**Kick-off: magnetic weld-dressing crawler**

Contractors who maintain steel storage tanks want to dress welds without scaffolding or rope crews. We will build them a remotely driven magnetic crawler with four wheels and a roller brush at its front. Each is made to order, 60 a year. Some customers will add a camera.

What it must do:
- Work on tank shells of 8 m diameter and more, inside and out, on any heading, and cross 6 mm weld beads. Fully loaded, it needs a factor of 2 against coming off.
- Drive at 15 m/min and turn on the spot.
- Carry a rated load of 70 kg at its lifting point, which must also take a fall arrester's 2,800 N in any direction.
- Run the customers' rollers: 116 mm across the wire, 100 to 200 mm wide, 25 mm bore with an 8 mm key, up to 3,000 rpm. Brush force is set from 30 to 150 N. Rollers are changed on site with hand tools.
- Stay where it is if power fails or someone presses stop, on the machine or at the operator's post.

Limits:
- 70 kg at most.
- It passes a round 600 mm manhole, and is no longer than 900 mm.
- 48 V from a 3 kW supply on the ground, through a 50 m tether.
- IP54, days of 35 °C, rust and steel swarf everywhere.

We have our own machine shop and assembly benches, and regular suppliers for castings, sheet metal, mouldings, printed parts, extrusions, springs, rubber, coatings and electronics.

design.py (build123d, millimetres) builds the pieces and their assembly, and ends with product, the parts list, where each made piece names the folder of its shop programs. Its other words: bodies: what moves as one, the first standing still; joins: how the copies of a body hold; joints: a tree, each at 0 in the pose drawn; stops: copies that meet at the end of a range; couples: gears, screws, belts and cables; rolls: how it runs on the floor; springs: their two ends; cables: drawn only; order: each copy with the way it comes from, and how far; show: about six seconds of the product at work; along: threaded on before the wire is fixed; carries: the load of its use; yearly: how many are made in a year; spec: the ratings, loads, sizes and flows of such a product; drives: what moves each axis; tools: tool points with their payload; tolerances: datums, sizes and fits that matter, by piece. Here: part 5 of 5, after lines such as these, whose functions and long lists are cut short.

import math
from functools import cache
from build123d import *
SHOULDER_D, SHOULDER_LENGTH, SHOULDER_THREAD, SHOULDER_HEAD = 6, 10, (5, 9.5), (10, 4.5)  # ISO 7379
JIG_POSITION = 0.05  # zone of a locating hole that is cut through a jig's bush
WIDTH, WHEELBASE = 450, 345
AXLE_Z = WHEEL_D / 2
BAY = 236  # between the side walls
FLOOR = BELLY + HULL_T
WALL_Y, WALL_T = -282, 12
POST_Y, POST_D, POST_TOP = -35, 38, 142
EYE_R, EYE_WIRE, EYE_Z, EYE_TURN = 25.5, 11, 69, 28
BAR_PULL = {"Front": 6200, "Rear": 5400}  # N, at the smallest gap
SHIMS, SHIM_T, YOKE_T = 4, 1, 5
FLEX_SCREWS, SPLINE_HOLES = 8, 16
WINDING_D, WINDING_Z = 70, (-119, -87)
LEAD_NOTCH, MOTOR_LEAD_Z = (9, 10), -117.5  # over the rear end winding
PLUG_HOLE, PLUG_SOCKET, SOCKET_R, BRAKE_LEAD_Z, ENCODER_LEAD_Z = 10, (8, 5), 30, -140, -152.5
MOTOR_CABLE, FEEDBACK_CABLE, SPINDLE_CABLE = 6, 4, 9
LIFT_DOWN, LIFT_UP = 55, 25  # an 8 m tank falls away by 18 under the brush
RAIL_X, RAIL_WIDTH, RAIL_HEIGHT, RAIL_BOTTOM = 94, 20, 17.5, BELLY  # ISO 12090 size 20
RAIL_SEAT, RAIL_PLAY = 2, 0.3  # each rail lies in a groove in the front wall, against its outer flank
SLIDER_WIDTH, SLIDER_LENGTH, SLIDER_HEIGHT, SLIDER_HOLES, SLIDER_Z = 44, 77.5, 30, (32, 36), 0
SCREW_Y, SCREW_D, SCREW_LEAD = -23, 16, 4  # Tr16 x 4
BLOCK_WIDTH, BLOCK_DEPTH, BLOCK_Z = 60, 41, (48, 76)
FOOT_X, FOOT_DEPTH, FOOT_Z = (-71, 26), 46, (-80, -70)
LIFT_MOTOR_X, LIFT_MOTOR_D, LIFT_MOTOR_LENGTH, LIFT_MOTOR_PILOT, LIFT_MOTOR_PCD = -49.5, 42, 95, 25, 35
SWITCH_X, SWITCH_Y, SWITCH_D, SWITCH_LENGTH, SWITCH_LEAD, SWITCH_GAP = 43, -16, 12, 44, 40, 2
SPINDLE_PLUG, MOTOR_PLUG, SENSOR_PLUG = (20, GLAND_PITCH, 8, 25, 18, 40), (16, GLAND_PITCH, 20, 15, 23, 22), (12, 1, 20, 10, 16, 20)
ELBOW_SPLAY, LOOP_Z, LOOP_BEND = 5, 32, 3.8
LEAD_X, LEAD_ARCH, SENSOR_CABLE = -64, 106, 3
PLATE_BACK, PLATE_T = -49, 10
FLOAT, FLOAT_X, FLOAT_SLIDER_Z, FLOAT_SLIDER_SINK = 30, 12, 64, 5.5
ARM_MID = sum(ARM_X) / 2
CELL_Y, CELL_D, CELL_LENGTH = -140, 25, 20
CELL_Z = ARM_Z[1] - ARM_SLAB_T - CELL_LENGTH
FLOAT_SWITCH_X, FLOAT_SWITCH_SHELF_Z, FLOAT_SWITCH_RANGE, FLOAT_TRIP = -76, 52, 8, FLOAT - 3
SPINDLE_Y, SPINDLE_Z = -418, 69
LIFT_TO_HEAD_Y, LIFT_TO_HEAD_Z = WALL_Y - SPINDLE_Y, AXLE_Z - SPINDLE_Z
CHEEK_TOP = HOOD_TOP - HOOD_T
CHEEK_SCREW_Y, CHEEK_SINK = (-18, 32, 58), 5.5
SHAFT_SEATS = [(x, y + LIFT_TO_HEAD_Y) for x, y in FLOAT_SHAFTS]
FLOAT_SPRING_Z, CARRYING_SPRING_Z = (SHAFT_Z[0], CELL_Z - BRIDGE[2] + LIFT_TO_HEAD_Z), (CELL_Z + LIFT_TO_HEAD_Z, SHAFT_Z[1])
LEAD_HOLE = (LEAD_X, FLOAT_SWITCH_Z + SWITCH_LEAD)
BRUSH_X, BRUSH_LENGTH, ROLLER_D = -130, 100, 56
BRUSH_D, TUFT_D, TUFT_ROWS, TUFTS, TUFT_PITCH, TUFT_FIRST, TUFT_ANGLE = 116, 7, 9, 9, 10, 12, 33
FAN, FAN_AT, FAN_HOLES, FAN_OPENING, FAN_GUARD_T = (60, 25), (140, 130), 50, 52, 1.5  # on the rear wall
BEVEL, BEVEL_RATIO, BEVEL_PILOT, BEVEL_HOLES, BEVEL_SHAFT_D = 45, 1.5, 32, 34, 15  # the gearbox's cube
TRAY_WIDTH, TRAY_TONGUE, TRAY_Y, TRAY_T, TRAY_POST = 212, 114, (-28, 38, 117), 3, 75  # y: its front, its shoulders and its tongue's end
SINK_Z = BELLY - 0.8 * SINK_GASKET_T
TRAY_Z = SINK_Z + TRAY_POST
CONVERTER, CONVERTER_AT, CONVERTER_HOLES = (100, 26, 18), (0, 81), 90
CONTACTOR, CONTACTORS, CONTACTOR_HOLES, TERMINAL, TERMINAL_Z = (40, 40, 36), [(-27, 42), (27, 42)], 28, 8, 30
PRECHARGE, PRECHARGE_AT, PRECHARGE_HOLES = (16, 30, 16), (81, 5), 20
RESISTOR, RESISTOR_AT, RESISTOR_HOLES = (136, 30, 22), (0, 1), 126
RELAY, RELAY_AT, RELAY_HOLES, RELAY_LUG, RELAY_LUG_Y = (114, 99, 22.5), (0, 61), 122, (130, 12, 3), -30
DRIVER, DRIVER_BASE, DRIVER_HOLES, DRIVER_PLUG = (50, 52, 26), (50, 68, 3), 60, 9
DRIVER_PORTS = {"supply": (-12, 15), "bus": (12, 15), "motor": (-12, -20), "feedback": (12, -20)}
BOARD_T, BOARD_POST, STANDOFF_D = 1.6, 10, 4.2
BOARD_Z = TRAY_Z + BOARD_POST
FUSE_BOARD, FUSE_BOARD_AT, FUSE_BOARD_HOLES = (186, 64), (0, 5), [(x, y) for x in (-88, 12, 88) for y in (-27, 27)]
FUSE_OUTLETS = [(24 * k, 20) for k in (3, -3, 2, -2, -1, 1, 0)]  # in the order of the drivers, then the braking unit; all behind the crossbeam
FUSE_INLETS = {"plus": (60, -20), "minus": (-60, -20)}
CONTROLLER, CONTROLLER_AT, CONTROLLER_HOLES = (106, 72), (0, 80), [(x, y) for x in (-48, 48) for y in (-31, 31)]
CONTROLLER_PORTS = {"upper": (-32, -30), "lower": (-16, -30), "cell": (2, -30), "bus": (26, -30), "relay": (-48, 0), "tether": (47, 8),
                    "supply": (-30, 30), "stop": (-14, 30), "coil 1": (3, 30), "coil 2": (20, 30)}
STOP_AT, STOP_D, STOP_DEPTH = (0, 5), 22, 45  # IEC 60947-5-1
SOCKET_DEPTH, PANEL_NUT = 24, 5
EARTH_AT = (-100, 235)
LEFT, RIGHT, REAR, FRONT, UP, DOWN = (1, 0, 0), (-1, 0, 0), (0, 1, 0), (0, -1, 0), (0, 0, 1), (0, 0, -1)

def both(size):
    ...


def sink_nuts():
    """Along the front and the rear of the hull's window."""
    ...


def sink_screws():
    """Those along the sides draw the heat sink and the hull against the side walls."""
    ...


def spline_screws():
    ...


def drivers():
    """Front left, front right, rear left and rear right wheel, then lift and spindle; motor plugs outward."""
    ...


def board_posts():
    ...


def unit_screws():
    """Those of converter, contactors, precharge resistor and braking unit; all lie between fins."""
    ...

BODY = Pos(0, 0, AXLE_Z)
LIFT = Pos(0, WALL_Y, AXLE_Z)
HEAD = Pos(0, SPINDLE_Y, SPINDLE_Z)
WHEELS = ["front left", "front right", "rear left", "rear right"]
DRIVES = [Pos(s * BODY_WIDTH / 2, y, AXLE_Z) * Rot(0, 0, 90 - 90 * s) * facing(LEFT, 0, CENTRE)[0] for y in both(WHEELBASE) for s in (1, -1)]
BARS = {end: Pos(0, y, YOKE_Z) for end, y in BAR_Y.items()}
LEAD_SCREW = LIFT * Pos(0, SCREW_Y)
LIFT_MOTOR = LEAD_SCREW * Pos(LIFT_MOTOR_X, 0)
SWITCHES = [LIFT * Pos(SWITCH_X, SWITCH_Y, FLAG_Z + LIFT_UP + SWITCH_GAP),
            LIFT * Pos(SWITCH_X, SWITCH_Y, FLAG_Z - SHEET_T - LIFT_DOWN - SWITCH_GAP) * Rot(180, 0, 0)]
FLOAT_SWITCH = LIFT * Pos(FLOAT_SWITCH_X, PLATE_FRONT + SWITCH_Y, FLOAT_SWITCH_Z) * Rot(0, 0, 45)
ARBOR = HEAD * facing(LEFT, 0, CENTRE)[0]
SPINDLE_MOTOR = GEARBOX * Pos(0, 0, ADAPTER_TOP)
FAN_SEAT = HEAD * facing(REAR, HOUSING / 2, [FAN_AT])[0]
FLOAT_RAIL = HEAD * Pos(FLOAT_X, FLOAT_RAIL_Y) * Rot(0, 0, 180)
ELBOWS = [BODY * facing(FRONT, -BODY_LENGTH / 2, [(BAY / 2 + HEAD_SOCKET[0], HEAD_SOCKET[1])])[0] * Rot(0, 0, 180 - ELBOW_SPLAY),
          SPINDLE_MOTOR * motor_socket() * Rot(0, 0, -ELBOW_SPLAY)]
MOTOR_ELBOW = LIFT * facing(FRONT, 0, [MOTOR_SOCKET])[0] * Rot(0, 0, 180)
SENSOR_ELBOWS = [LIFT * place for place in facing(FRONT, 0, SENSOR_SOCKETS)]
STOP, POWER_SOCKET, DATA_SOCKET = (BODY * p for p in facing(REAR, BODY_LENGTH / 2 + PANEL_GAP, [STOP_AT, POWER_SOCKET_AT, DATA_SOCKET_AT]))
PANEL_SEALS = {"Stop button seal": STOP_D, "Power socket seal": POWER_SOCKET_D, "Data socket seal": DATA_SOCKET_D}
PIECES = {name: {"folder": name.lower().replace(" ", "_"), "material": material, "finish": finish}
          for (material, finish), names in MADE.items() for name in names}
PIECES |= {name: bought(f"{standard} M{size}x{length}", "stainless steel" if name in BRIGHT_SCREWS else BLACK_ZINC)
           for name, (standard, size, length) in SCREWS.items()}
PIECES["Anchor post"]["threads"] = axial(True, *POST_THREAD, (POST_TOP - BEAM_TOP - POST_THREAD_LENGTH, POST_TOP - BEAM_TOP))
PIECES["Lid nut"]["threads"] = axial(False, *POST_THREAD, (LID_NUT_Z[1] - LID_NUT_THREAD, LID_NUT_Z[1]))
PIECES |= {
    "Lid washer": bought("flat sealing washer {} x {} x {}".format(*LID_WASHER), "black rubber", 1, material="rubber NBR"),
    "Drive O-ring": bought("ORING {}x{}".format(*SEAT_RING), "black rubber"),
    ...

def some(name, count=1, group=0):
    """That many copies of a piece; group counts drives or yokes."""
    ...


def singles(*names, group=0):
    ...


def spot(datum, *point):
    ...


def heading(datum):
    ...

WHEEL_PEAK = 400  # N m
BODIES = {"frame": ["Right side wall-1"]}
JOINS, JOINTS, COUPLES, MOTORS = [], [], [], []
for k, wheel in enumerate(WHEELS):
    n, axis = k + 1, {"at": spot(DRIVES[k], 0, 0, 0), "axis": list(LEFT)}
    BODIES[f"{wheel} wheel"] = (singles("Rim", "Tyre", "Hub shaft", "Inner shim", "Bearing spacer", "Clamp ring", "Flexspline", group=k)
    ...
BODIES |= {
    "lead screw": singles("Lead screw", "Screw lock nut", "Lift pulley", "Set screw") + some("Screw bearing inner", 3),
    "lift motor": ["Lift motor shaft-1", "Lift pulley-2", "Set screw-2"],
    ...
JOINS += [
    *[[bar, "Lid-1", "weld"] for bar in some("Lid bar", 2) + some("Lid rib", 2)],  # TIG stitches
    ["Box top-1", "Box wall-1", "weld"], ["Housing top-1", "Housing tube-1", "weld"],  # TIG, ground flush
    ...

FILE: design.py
JOINTS += [
    {"name": "lift", "type": "slide", "on": "frame", "moves": "carriage", "at": spot(LIFT, RAIL_X, RAIL_SEAT - RAIL_HEIGHT / 2, SLIDER_Z), "axis": list(UP), "range": [-LIFT_DOWN, LIFT_UP]},
    {"name": "lead screw", "type": "hinge", "on": "frame", "moves": "lead screw", "at": spot(LEAD_SCREW, 0, 0, BLOCK_Z[1]), "axis": list(UP)},
    {"name": "lift motor", "type": "hinge", "on": "frame", "moves": "lift motor", "at": spot(LIFT_MOTOR, 0, 0, FOOT_Z[1]), "axis": list(UP)},
    {"name": "float", "type": "slide", "on": "carriage", "moves": "head", "at": spot(FLOAT_RAIL, 0, -RAIL_HEIGHT / 2, FLOAT_SLIDER_Z + LIFT_TO_HEAD_Z), "axis": list(UP), "range": [0, FLOAT]},
    {"name": "spindle", "type": "hinge", "on": "head", "moves": "spindle", "at": spot(ARBOR, 0, 0, 0), "axis": list(LEFT)},
    {"name": "spindle motor", "type": "hinge", "on": "head", "moves": "spindle motor", "at": spot(SPINDLE_MOTOR, 0, 0, 0), "axis": list(UP)},
]
COUPLES += [
    {"follows": "lead screw", "drive": "lift", "ratio": -360 / SCREW_LEAD, "between": ["Lead screw-1", "Lead nut-1"], "unit": True},
    {"follows": "lift motor", "drive": "lead screw", "between": ["Lift pulley-2", "Lift pulley-1"], "belt": "Lift belt-1"},
    {"follows": "spindle motor", "drive": "spindle", "ratio": BEVEL_RATIO, "between": ["Gearbox input-1", "Gearbox output-1"], "unit": True},
]
MOTORS += [
    # 2 N m on a lead of 4 at an efficiency of 0.33 gives 1,000 N; the driver holds it to half of that for good.
    {"joint": "lift", "by": ["Lift motor-1", "Lift motor shaft-1"], "rated": 500, "peak": 1000, "speed": 15},
    # 2.4 N m through the gearbox gives 3.5, which is 150 N on the brush at a friction of 0.4; the driver's 30 A give the peak.
    {"joint": "spindle", "by": ["Spindle motor-1", "Spindle motor shaft-1"], "rated": 3.5, "peak": 4.6, "speed": 18000},
]


# ================================================================ cables
def run(d, *points, finish="black rubber", bend=3.2):
    """A cable along corners, each bent to a radius of `bend` diameters. A name among them sets the body of those that follow."""
    body, way_points = "frame", []
    for point in points:
        if isinstance(point, str):
            body = point
        else:
            way_points.append((body, Vector(*point)))
    ways = [(b - a).normalized() for (_, a), (_, b) in zip(way_points, way_points[1:])]
    through = [(*way_points[0], ways[0])]
    for (body, corner), come, go in zip(way_points[1:], ways, ways[1:]):
        back = bend * d * math.tan(math.radians(come.get_angle(go)) / 2)
        through += [(body, corner - come * back, come), (body, corner + go * back, go)] if back > 0.01 else [(body, corner, go)]
    through.append((*way_points[-1], ways[-1]))
    return {"d": d, "finish": finish, "through": [[b, [round(v, 1) for v in p], [round(v, 3) for v in w]] for b, p, w in through]}


def over(point, z):
    return point[0], point[1], z


def arch(d, start, end, z, **more):
    return run(d, start, over(start, z), over(end, z), end, **more)


def driver_port(k, name, shift=0):
    x, y = DRIVER_PORTS[name]
    return spot(BODY * drivers()[k], x + shift, y, DRIVER[2] + DRIVER_PLUG)


def board_port(board, at):
    return spot(BODY, board[0] + at[0], board[1] + at[1], BOARD_Z + BOARD_T + 1)


def harness():
    floor, sink, red, grey, yellow = AXLE_Z + FLOOR, AXLE_Z + SINK_Z, "red plastic", "grey plastic", "yellow plastic"
    feed, back, aux = ((CONVERTER_AT[0] + x, CONVERTER_AT[1] + CONVERTER[1] / 2, sink + 12) for x in (-40, -24, -8))
    control = {name: board_port(CONTROLLER_AT, at) for name, at in CONTROLLER_PORTS.items()}
    fuses = {name: board_port(FUSE_BOARD_AT, at) for name, at in FUSE_INLETS.items()}
    *outlets, braking = (board_port(FUSE_BOARD_AT, at) for at in FUSE_OUTLETS)
    poles = [(x, y + s, sink + TERMINAL_Z) for x, y in CONTACTORS for s in both(CONTACTOR[1] + TERMINAL)]
    coils = [(x, y, sink + CONTACTOR[2]) for x, y in CONTACTORS]
    inlet, data, stop = spot(POWER_SOCKET, 0, 0, -SOCKET_DEPTH), spot(DATA_SOCKET, 0, 0, -SOCKET_DEPTH), spot(STOP, 0, 0, -STOP_DEPTH)
    earth, shunt = (*EARTH_AT, floor + 13), (RESISTOR_AT[0] - RESISTOR[0] / 2, RESISTOR_AT[1], sink + 17)
    relay = (RELAY_AT[0] - 22, RELAY_AT[1] + RELAY[1] / 2, AXLE_Z + TRAY_Z - RELAY[2] / 2)
    riser, side, low = TRAY_Y[2] + 14, BAY / 2 + 8, sink + TERMINAL_Z  # where cables pass the tray's rear and sides, and under the rear drives
    plus, minus = ((inlet[0] + s, *inlet[1:]) for s in (7, -7))
    motor, cell, upper, lower = (spot(elbow, 0, 0, -SENSOR_PLUG[2]) for elbow in (MOTOR_ELBOW, *SENSOR_ELBOWS))
    inside = WALL_Y + 42  # clear of the bulkhead connectors

    def at_y(point, y):
        return point[0], y, point[2]

    def leg_end(elbow, sizes):
        return spot(elbow, 0, sizes[5], sizes[4])

    def loop_corner(elbow):
        return spot(elbow, 0, (LOOP_Z - elbow.position.Z) / Plane(elbow).y_dir.Z, SPINDLE_PLUG[4])

    cables = [
        run(6, plus, at_y(plus, 262), (poles[1][0], 215, low), poles[1], finish=red),
        run(6, minus, at_y(minus, 262), (minus[0] + 20, 215, 202), (minus[0], 30, 195), over(fuses["minus"], 195), fuses["minus"]),
        run(3, over(inlet, inlet[2] - 9), (inlet[0], 268, inlet[2] - 9), over(earth, inlet[2] - 9), earth, finish="#9fbf2a plastic"),
        run(6, poles[0], at_y(poles[0], -2), at_y(poles[2], -2), poles[2], finish=red),
        run(6, poles[3], at_y(poles[3], riser - 8), (poles[3][0], riser - 8, 195), over(fuses["plus"], 195), fuses["plus"], finish=red),
        run(4, braking, over(braking, 178), (-side, shunt[1], 178), (-side, shunt[1], 100), (shunt[0] - 22, *shunt[1:]), shunt),
        run(2, over(poles[1], low - 4), (feed[0] - 6, 105, low - 4), (feed[0] - 6, riser, low - 4), at_y(feed, riser), feed, finish=red),
        run(2, over(minus, minus[2] - 4), (minus[0], 268, minus[2] - 4), at_y(back, 200), back),
        run(3, aux, at_y(aux, riser), (aux[0], riser, 172), over(control["supply"], 172), control["supply"], finish=red),
        run(4, stop, at_y(stop, 240), (control["stop"][0], 215, 196), over(control["stop"], 196), control["stop"], finish=yellow),
        run(5, relay, at_y(relay, riser - 4), (relay[0], riser - 4, 182), over(control["relay"], 182), control["relay"], finish=yellow),
        run(5, data, at_y(data, 250), (control["tether"][0], 220, 203), over(control["tether"], 203), control["tether"], finish=grey),
    ]
    for pole, s in zip(poles[2:], (-1, 1)):
        cables.append(arch(2, (PRECHARGE_AT[0], PRECHARGE_AT[1] + 12 * s, sink + PRECHARGE[2]), (pole[0], pole[1] - 2 * s, coils[1][2]), coils[1][2] + 7, finish=red))
    for coil, start in zip(coils, (control["coil 1"], control["coil 2"])):
        cables.append(run(3, start, over(start, 172), (start[0], riser, 172), (start[0], riser, 104), over(coil, 104), coil, finish=yellow))
    for k, outlet in enumerate(outlets):
        cables.append(arch(4.5, outlet, driver_port(k, "supply"), 180, finish=red))
    chain = (2, 0, 5, 4, 1, 3)
    cables.append(arch(4, control["bus"], driver_port(chain[0], "bus", -3), 186, finish=grey))
    cables += [arch(4, driver_port(a, "bus", 3), driver_port(b, "bus", -3), 178, finish=grey) for a, b in zip(chain, chain[1:])]
    for k, drive in enumerate(DRIVES):
        cables.append(arch(MOTOR_CABLE, driver_port(k, "motor"), spot(drive, 0, WINDING_D / 2, MOTOR_LEAD_Z), 214))
        for shift, z, top in (-4, BRAKE_LEAD_Z, 219), (4, ENCODER_LEAD_Z, 224):
            cables.append(arch(FEEDBACK_CABLE, driver_port(k, "feedback", shift), spot(drive, 0, SOCKET_R, z), top, finish=grey))

    lift_plug, lift_lead = driver_port(4, "motor"), leg_end(MOTOR_ELBOW, MOTOR_PLUG)
    cables.append(run(5, lift_plug, over(lift_plug, 202), (lift_plug[0], -205, 202), at_y(motor, inside), motor))
    cables.append(run(5, lift_lead, over(lift_lead, AXLE_Z + FOOT_Z[1] + LIFT_MOTOR_LENGTH)))
    for switch, elbow, socket, name, x in zip(SWITCHES, SENSOR_ELBOWS[1:], (upper, lower), ("upper", "lower"), (-31, -26)):
        lead, plug = spot(switch, SWITCH_D / 2, 0, SWITCH_LEAD), leg_end(elbow, SENSOR_PLUG)
        cables.append(run(3, lead, over(plug, lead[2]), plug))
        cables.append(run(3, socket, at_y(socket, inside), (x, inside + 12, 196), (x, -WHEELBASE / 2, 199), (x, 0, 196), over(control[name], 196), control[name]))
    lead, plug = spot(LIFT, ARM_MID, CELL_Y + CELL_D / 2, CELL_Z + CELL_LENGTH / 2), leg_end(SENSOR_ELBOWS[0], SENSOR_PLUG)
    hole, top = spot(LIFT, LEAD_X, PLATE_BACK, LEAD_HOLE[1]), AXLE_Z + LEAD_ARCH
    cell_x, switch_x = LEAD_X + SENSOR_CABLE / 2, LEAD_X - SENSOR_CABLE / 2
    from_cell = [lead, at_y(lead, lead[1] + 8), (cell_x, lead[1] + 22, hole[2])]
    from_switch = [spot(FLOAT_SWITCH, SWITCH_D / 2, 0, SWITCH_LEAD), (switch_x, hole[1] - PLATE_T + SWITCH_Y + switch_x - FLOAT_SWITCH_X, hole[2])]
    for x, start in (cell_x, from_cell), (switch_x, from_switch):
        cables.append(run(SENSOR_CABLE, "carriage", *start, (x, hole[1] + 11, hole[2]), "frame", (x, hole[1] + 11, top), (x, plug[1], top), (x, *plug[1:])))
    inhibit = driver_port(4, "feedback")
    cables.append(run(3, cell, at_y(cell, inside), (-20, -205, 196), (24, -125, 196), (22, 0, 196), over(control["cell"], 196), control["cell"]))
    cables.append(run(3, cell, at_y(cell, inside - 6), (inhibit[0], -212, 191), over(inhibit, 191), inhibit))

    plug, wall_end = driver_port(5, "motor"), spot(ELBOWS[0], 0, 0, -SPINDLE_PLUG[2])
    cables.append(run(SPINDLE_CABLE, plug, over(plug, 213), (0, -231, 213), (70, -236, wall_end[2]), at_y(wall_end, -236), wall_end))
    fixed, moving = (leg_end(elbow, SPINDLE_PLUG) for elbow in ELBOWS)
    cables.append(run(SPINDLE_CABLE, fixed, loop_corner(ELBOWS[0]), "head", loop_corner(ELBOWS[1]), moving, bend=LOOP_BEND))
    fan, box = spot(FAN_SEAT, FAN[0] / 2, 0, FAN[1] / 2), spot(ELBOWS[1], 0, -SPINDLE_PLUG[3] / 2, FAN[1] / 2)
    cables.append(run(3, "head", fan, over(box, fan[2]), box))
    return cables


# ================================================================ order of assembly
def put(copies, way=None, travel=40):
    copies = [copies] if isinstance(copies, str) else copies
    return {"put": copies, "from": list(way), "travel": travel} if way else {"put": copies}


def group(name, *steps):
    return {"group": name, "steps": list(steps)}


def rings(name, number):
    return [f"{name} outer-{number}", f"{name} inner-{number}"]


def from_both_sides(name, count):
    return [put(some(name, count, 0), LEFT, 70), put(some(name, count, 1), RIGHT, 70)]


def drive_steps(k):
    """One cartridge: the hub from outside, then gear set and motor from inside."""
    n, out = k + 1, heading(DRIVES[k])
    inward = [-v for v in out]
    return [
        group(f"rotor {n}", put(f"Rotor shaft-{n}"), put(f"Wheel rotor-{n}", inward, 70), put(rings("Front rotor bearing", n), out),
              put(rings("Rear rotor bearing", n), inward), put(f"Encoder magnet-{n}", inward, 10)),
        group(f"motor {n}", put(f"Motor housing-{n}"), put(f"Wheel stator-{n}", inward, 50), put(f"Motor grommet-{n}", inward, 15),
              put(f"@rotor {n}", inward, 90), put(f"Preload spring-{n}", inward), put(f"End shield-{n}", inward),
              put(singles("Brake", "Brake disc", group=k), inward), put(f"Encoder-{n}", inward, 20), put(some("Brake screw", 3, k), inward),
              put(f"Encoder cap-{n}", inward), put(some("Cap screw", 3, k), inward), put(some("Cap grommet", 2, k), UP, 10),
              put(f"Wave key-{n}", UP, 10), put(f"Wave generator-{n}", out), put(f"Rotor end washer-{n}", out, 10), put(f"Wave screw-{n}", out)),
        group(f"drive {n}", put(f"Bearing housing-{n}"), put(rings("Hub bearing", 2 * k + 1), out, 60), put(singles("Bearing spacer", "Outer spacer", group=k), out, 50),
              put(rings("Hub bearing", 2 * k + 2), out), put(singles("Inner shim", "Outer shim", group=k), out, 20), put(f"Circlip-{n}", out, 20),
              put(f"Lip seal-{n}", out, 20), put(f"Hub shaft-{n}", out, 60),
              put(f"Clamp ring-{n}", inward, 60), put(f"Flexspline-{n}", inward, 60), put(some("Flexspline screw", FLEX_SCREWS, k), inward, 70),
              put(f"Circular spline-{n}", inward), put(some("Spline screw", len(spline_screws()), k), inward), put(f"@motor {n}", inward, 50),
              put(some("Motor screw", 4, k), inward), put(f"Drive O-ring-{n}", inward, 80)),
        put(f"@drive {n}", out, 180), put(some("Drive screw", 6, k), out),
    ]


def wheel_steps(k):
    n, out = k + 1, heading(DRIVES[k])
    return [group(f"wheel {n}", put(f"Rim-{n}"), {"put": [f"Tyre-{n}"], "in_place": "poured"}), put(f"@wheel {n}", out, 60), put(some("Wheel screw", 6, k), out)]


def magnet_steps(k, end):
    """The bars go on last, with the robot on a wooden stand."""
    fixings = some("Magnet cover screw", 4, k)
    return [group(f"{end} bar", put(f"{end} yoke-1"), put(some("Yoke dowel", 2, k), UP), put(some(f"{end} pole magnet", 3), DOWN),
                  put(some("Magnet screw", 6, k), DOWN), put(some(f"{end} link magnet", 2), DOWN), put(some("Magnet rib", 2, k), DOWN),
                  *[put(some("Yoke shim", 4, k * SHIMS + layer), UP, 20) for layer in range(SHIMS)]),
            put(f"@{end} bar", DOWN, 70), put(some("Yoke screw", 4, k), DOWN, 60), put(f"{end} magnet cage-1", DOWN, 50),
            put(f"{end} magnet cover-1", DOWN, 50), put(fixings[:2], FRONT, 20), put(fixings[2:], REAR, 20)]

LIFT_STEPS = [
    group("block", put("Lift block-1"), put(rings("Screw bearing", 1), UP), put(rings("Screw bearing", 2), UP), put("Lift buffer-1", DOWN)),
    group("foot", put("Foot plate-1"), put(rings("Screw bearing", 3), DOWN), put("Lift buffer-2", UP),
          put(singles("Lift motor", "Lift motor shaft"), UP), put(some("Lift motor screw", 4), DOWN)),
    group("screw drive", put(singles("Lead screw", "Lead nut")), put("Nut bracket-1", DOWN, 110), put(some("Nut screw", 2), UP), put("@block", UP, 50),
          put("Screw lock nut-1", UP), put("Bearing retainer-1", UP), put(some("Guard post", 2), UP), put("Screw guard-1", UP),
          put(some("Guard washer", 2), UP), put(some("Guard screw", 2), UP, 55), put("@foot", DOWN, 140), put(some("Lift pulley", 2), DOWN),
          put(some("Set screw", 2), FRONT), {"put": ["Lift belt-1"], "in_place": "wound"}, put("Belt guard-1", DOWN), put(some("Belt guard screw", 2), DOWN)),
    group("front", put("Front wall-1"), put(some("Wall dowel", 2, 0), LEFT), put(some("Wall dowel", 2, 1), RIGHT), put(some("Lift dowel", 4), FRONT),
          put(some("Rail", 2), FRONT), put(some("Rail screw", 8), FRONT), put(some("Slider", 2), UP, 170), put(some("Rail cap", 2), UP), put(some("Rail cap screw", 4), UP),
          put("@screw drive", FRONT, 60), put(some("Block screw seal", 2) + some("Foot screw seal", 2), REAR),
          put(some("Block screw", 2) + some("Foot screw", 2), REAR), put("Tongue screw-1", FRONT),
          put(some("Switch bracket", 2), FRONT, 60), put(some("Switch screw", 4), FRONT), put(["Switch nut-2", "Switch nut-3"], FRONT, 50),
          put("Limit switch-1", UP, 50), put("Limit switch-2", DOWN, 50), put("Switch nut-1", UP), put("Switch nut-4", DOWN),
          put("Front deck-1", REAR), put(some("Deck front screw", 2), FRONT), put(singles("Lift motor plug") + some("Sensor plug", 3), FRONT, 60)),
]
HULL_STEPS = [
    group("hull", put("Hull-1"), put(some("Sink nut", len(sink_nuts())), UP), put("Earth stud-1", DOWN),
          put("Earth stud seal-1", UP), put("Earth washer-1", UP), put("Earth nut-1", UP),
          put(singles(*PANEL_SEALS), REAR), put(singles("Stop button", "Power socket", "Data socket"), REAR, 60),
          put(singles("Stop button nut", "Power socket nut", "Data socket nut"), FRONT, 60)),
]
POWER_STEPS = [
    group("tray", put("Tray-1"), put(some("Board standoff", len(board_posts())), DOWN), put("Safety relay-1", DOWN), put(some("Relay screw", 2), DOWN),
          put(singles("Fuse board", "Controller board"), UP), put(some("Board screw", len(board_posts())), UP)),
    group("power", put("Heat sink-1"), put("Sink gasket-1", UP), put(singles("Converter", "Precharge resistor", "Braking unit") + some("Contactor", 2), UP),
          put(some("Unit screw seal", len(unit_screws())), DOWN), put(some("Unit screw", len(unit_screws())), DOWN),
          put(some("Wheel driver", 4) + singles("Lift driver", "Spindle driver"), UP), put(some("Driver screw", 12), UP),
          put(some("Tray post", 4), UP, 80), put(some("Post screw seal", 4), DOWN), put(some("Post screw", 4), DOWN), put("@tray", UP, 120), put(some("Tray screw", 4), UP)),
    {"put": ["@power"], "path": [[0, 0, -44], [0, -28, 0], [0, 0, -90]]}, put(some("Sink screw", len(sink_screws())), DOWN),
]
HEAD_STEPS = [
    group("carriage", put("Float arm-1"), put("Pointer pin-1", UP), put("Pointer screw-1", DOWN), put("Load cell-1", DOWN), put("Cell screw-1", UP),
          put("Spring bridge-1", DOWN), put("Bridge screw-1", DOWN), put("Carriage plate-1", REAR), put(some("Arm screw", 4), REAR),
          put("Float slider-1", DOWN, 120), put(some("Float slider screw", 4), REAR), put("Flag-1", REAR), put(some("Flag screw", 2), REAR),
          put("Switch bracket-3", FRONT), put(some("Switch screw", 2, 2), FRONT), put("Switch nut-6", DOWN), put("Float switch-1", UP, 60),
          put("Switch nut-5", UP), put("Lead grommet-1", REAR, 10)),
    group("end sleeve", put("End sleeve-1"), put(rings("Floating bearing", 1), RIGHT)),
    group("roller", put("Arbor-1"), put(rings("Fixed bearing", 1), LEFT, 60), put("Coupling key-1", UP, 10)),
    group("spindle motor", put(singles("Spindle motor", "Spindle motor shaft")), put("Motor key-1", REAR, 10), put("Elbow plug-2", REAR)),
    group("brush drive", put(singles("Gearbox", "Gearbox input", "Gearbox output")), put("@spindle motor", UP, 50), put(some("Spindle motor screw", 4), DOWN, 100),
          put("Coupling key-2", UP, 5), put("Coupling hub-2", RIGHT), put("Gear mount-1", RIGHT), put(some("Gearbox screw", 4), RIGHT)),
    group("side housing", put("Housing tube-1"), put("Housing top-1", UP), put("Hatch-1", UP), put(some("Hatch screw", 4), UP),
          put("Fan-1", REAR), put("Fan guard-1", REAR), put(some("Fan screw", 4), REAR)),
    group("top box", put("Box wall-1"), put("Box top-1", UP), put("Box plug-1", LEFT)),
    group("head", put("Hood top-1"), put("Rail post-1", UP), put(some("Rail post screw", 4), DOWN), put("Float rail-1", REAR), put(some("Float rail screw", 2), REAR),
          put(some("Float shaft", 3) + ["Buffer post-1"], UP), put(some("Shaft screw", 4), DOWN), put(singles("Float buffer") + some("Float spring", 2), UP, 110),
          put("Hood back-1", DOWN), put(some("Hood back screw", 4), DOWN),
          put("Drive cheek-1", DOWN), put(some("Cheek shoulder screw", 2, 1) + ["Cheek screw-2"], UP), put("@roller", LEFT, 250), put("Bearing flange-1", LEFT, 50),
          put(some("Flange screw", 4), LEFT), put("Sleeve-1", RIGHT, 230), put("Brush key-1", UP, 12), put("Brush-1", RIGHT, 130), put("Recess ring-1", RIGHT),
          put("@end sleeve", RIGHT),
          put("Arbor washer-1", RIGHT), put("Arbor screw-1", RIGHT), put("Idle cheek-1", RIGHT), put(some("Cheek shoulder screw", 2, 0) + ["Cheek screw-1"], UP),
          put("Coupling hub-1", LEFT), put("Coupling washer-1", LEFT), put("Coupling screw-1", LEFT), put("Spider-1", LEFT), put("@brush drive", LEFT),
          put(some("Mount screw", 3), LEFT), put("Cover bracket-1", FRONT), put(some("Bracket screw", 2), FRONT),
          put("@side housing", UP, 230), put("Cover washer-1", FRONT), put("Cover screw-1", FRONT), put(some("Cover washer", 3)[1:], RIGHT, 20),
          put(some("Cover screw", 3)[1:], RIGHT, 20), put("Housing floor-1", DOWN), put(some("Floor screw", 2), DOWN)),
]
ORDER = [
    put("Right side wall-1"), *LIFT_STEPS, put("@front", LEFT),
    group("anchor", put("Crossbeam-1"), put("Post dowel-1", UP), put("Anchor post-1", UP), put("Post bolt-1", DOWN, 50)), put("@anchor", LEFT),
    put("Left side wall-1", LEFT), *from_both_sides("Wall screw", 2), *from_both_sides("Deck screw", 1),
    *from_both_sides("Beam screw seal", 2), *from_both_sides("Beam screw", 2), put("Elbow plug-1", FRONT), put("Wall grommet-1", REAR, 10),
    *HULL_STEPS, put("@hull", REAR, 620), put(some("Hull screw", 6), DOWN), put(some("Hull screw", 10)[6:], REAR), *POWER_STEPS,
    put(some("Jack screw seal", 4), DOWN), *[put(singles("Jack screw", "Jack pad", group=k), DOWN, 190) for k in range(4)],
    *[step for k in range(4) for step in drive_steps(k)],
    *HEAD_STEPS, put(some("Packer", 2), FRONT), put("@carriage", FRONT, 60), put(some("Slider screw", 8) + some("Nut bracket screw", 2), FRONT),
    put("@head", DOWN, 200), put(some("Carrying spring", 2), UP), put(some("Stop washer", 3), UP), put(some("Stop screw", 3), UP),
    put("@top box", UP, 160), put(some("Box screw", 4), UP),
    group("lid", put("Lid-1"), put(some("Lid bar", 2), DOWN), put(some("Lid rib", 2), DOWN), put("Lid gasket-1", DOWN)), put("@lid", UP, 80),
    put("Lid washer-1", UP, 50), put("Lid nut-1", UP, 50), put("Lid washer-2", UP), put("Lifting eye-1", UP),
    *[step for k in range(4) for step in wheel_steps(k)],
    *[step for k, end in enumerate(BARS) for step in magnet_steps(k, end)],
]

RATED_LOAD, TOOL_FORCE, TOUCH = 70, 150, SPINDLE_Z - BRUSH_D / 2  # kg, N, and the lift's way down to the wall

product = {
    "name": "Four-wheel magnetic grinding crawler",
    "yearly": 60,
    "pieces": PIECES,
    "bodies": BODIES,
    "joins": JOINS,
    "joints": JOINTS,
    "couples": COUPLES,
    "drives": MOTORS,
    # Seat and thread of each shoulder screw are cut through one bush of the jig.
    "tolerances": {cheek: {"features": [{"at": [0, y, CHEEK_TOP - SHOULDER_LENGTH], "d": SHOULDER_THREAD[0], "position": JIG_POSITION}
                                        for y in CHEEK_SCREW_Y[::2]]} for cheek in ("Idle cheek", "Drive cheek")},
    "stops": [
        {"joint": "lift", "at": LIFT_UP, "between": ["Lead nut-1", "Lift buffer-1"]},
        {"joint": "lift", "at": -LIFT_DOWN, "between": ["Lead nut-1", "Lift buffer-2"]},
        {"joint": "float", "at": 0, "between": ["Stop washer-3", "Float arm-1"]},
        {"joint": "float", "at": FLOAT, "between": ["Float buffer-1", "Spring bridge-1"]},
    ],
    "springs": [{"copy": f"{name}-{k + 1}", "from": ["head", spot(HEAD, *at, on_head)], "to": ["carriage", spot(HEAD, *at, on_bridge)]}
                for name, (on_head, on_bridge) in (("Float spring", FLOAT_SPRING_Z), ("Carrying spring", CARRYING_SPRING_Z[::-1]))
                for k, at in enumerate(SHAFT_SEATS[:2])],
    "rolls": {"along": list(FRONT), "wheels": [[f"{wheel} wheel", f"Tyre-{k + 1}"] for k, wheel in enumerate(WHEELS)]},
    "tools": [{"on": "Brush-1", "at": spot(HEAD, BRUSH_X + BRUSH_LENGTH / 2, 0, -BRUSH_D / 2), "payload_kg": 0},
              {"on": "Lifting eye-1", "at": spot(BODY, 0, POST_Y, POST_TOP + EYE_Z), "payload_kg": RATED_LOAD}],
    "carries": [{"on": ["Lifting eye-1"], "newtons": round(RATED_LOAD * 9.81)}],
    # Supply rails
    #   48 V, 62 A and earth, from the 3 kW supply and the 63 A breaker in the ground cabinet: tether (2 x 25 mm2, which loses 3.6 V over 50 m)
    #   -> power socket -> contactor 1 -> contactor 2 -> fuse board, in 10 mm2; the return goes straight to the fuse board, and earth to its
    #   own stud in the hull. The tether hangs by a cable grip from the lifting eye, so that its plugs carry no weight. Climbing with the
    #   brush at its peak takes 50 A. Contactor 1 closes first; the resistor across contactor 2 charges the bus, and then that closes too.
    #   24 V, 3 A: converter, fed ahead of the contactors -> controller board, which makes 5 V and 3.3 V. The data socket feeds it too, through
    #   a diode, so that the brakes can be opened and the robot lowered on its rope if the converter or the 48 V fails. A switch at the
    #   operator's post keeps that feed dead unless it is held down. That feed and its
    #   return each have a 1.5 mm2 core of the tether and two of the socket's 1.5 A poles; RS-485 has two poles, and the stop circuit five.
    # Loads and their cables; the drivers' supplies are twisted PTFE pairs of 2.5 mm2
    #   Wheel motors, 15 A, 28 A peak: fuse 15 A -> wheel driver, which holds its draw from the 48 V to 12 A -> 6 mm PTFE cable (3 x 2.5 mm2)
    #   through the motor housing's notch.
    #   Wheel brakes (24 V 0.3 A) and encoders: the wheel driver's feedback plug -> a 4 mm cable each, plugged in through the encoder cap.
    #   Lift motor and its encoder, 2 A: fuse 5 A -> lift driver -> 5 mm hybrid cable and a bulkhead connector.
    #   Spindle motor, 23 A, 30 A peak, its Hall sensors, PTC and fan: fuse 30 A -> spindle driver -> 9 mm hybrid cable (3 x 2.5 mm2) in a
    #   hanging loop between two elbow plugs; the fan plugs into the second.
    #   Braking unit, 4 A: fuse 7.5 A on the fuse board, behind the contactors.
    #   Limit switches and load cell: controller board -> 3 mm cables and bulkhead connectors. The tilt sensor is on that board.
    #   Float switch: lift driver's limit input -> 3 mm cable, through the load cell's connector. Open or broken, it blocks the way down.
    #   Drive bus, a chain through the six drivers: CAN, 24 V for their logic, STO 1, STO 2 and the brakes' 24 V. RS-485: data socket -> controller board.
    # Stop circuit
    #   Each of the safety relay's two channels runs through the stop button and, by the tether, through the operator's. Its first two
    #   contacts each feed one contactor's coil and one STO line, and the controller reads both; the third feeds the brakes. A stop thus
    #   takes the torque away and closes the brakes whatever the 48 V does. The relay stays off until the operator presses reset, and that
    #   loop runs through both contactors' mirror contacts, so that a welded one is found.
    "cables": harness(),
    "order": ORDER,
    "show": [
        {"move": {"lift": LIFT_UP}, "seconds": 0.8},
        {"move": {"roll": 200}, "seconds": 1.2},
        {"move": {"lift": -TOUCH, "spindle": 720}, "seconds": 1},
        {"move": {"lift": -TOUCH - FLOAT * 0.4, "float": FLOAT * 0.4, "spindle": 1440}, "seconds": 0.6, "steady": True},
        {"move": {"roll": 480, "spindle": 4320}, "seconds": 2.2, "steady": True},
        {"move": {"lift": 0, "float": 0, "spindle": 4680}, "seconds": 0.7},
    ],
    "spec": {
        "size": [WIDTH, 800, 400], "grams": 70000, "volts": 48, "watts": 3000, "ip": 54,
        "loads": [{"on": "Brush-1", "newtons": TOOL_FORCE, "way": list(UP)}, {"joint": "front left wheel", "newton_metres": WHEEL_PEAK},
                  *[{"on": "Lifting eye-1", "newtons": 2800, "way": list(way)} for way in (UP, FRONT, LEFT)],
                  *[{"on": f"{end} yoke-1", "newtons": pull, "way": list(DOWN)} for end, pull in BAR_PULL.items()]],
    },
}
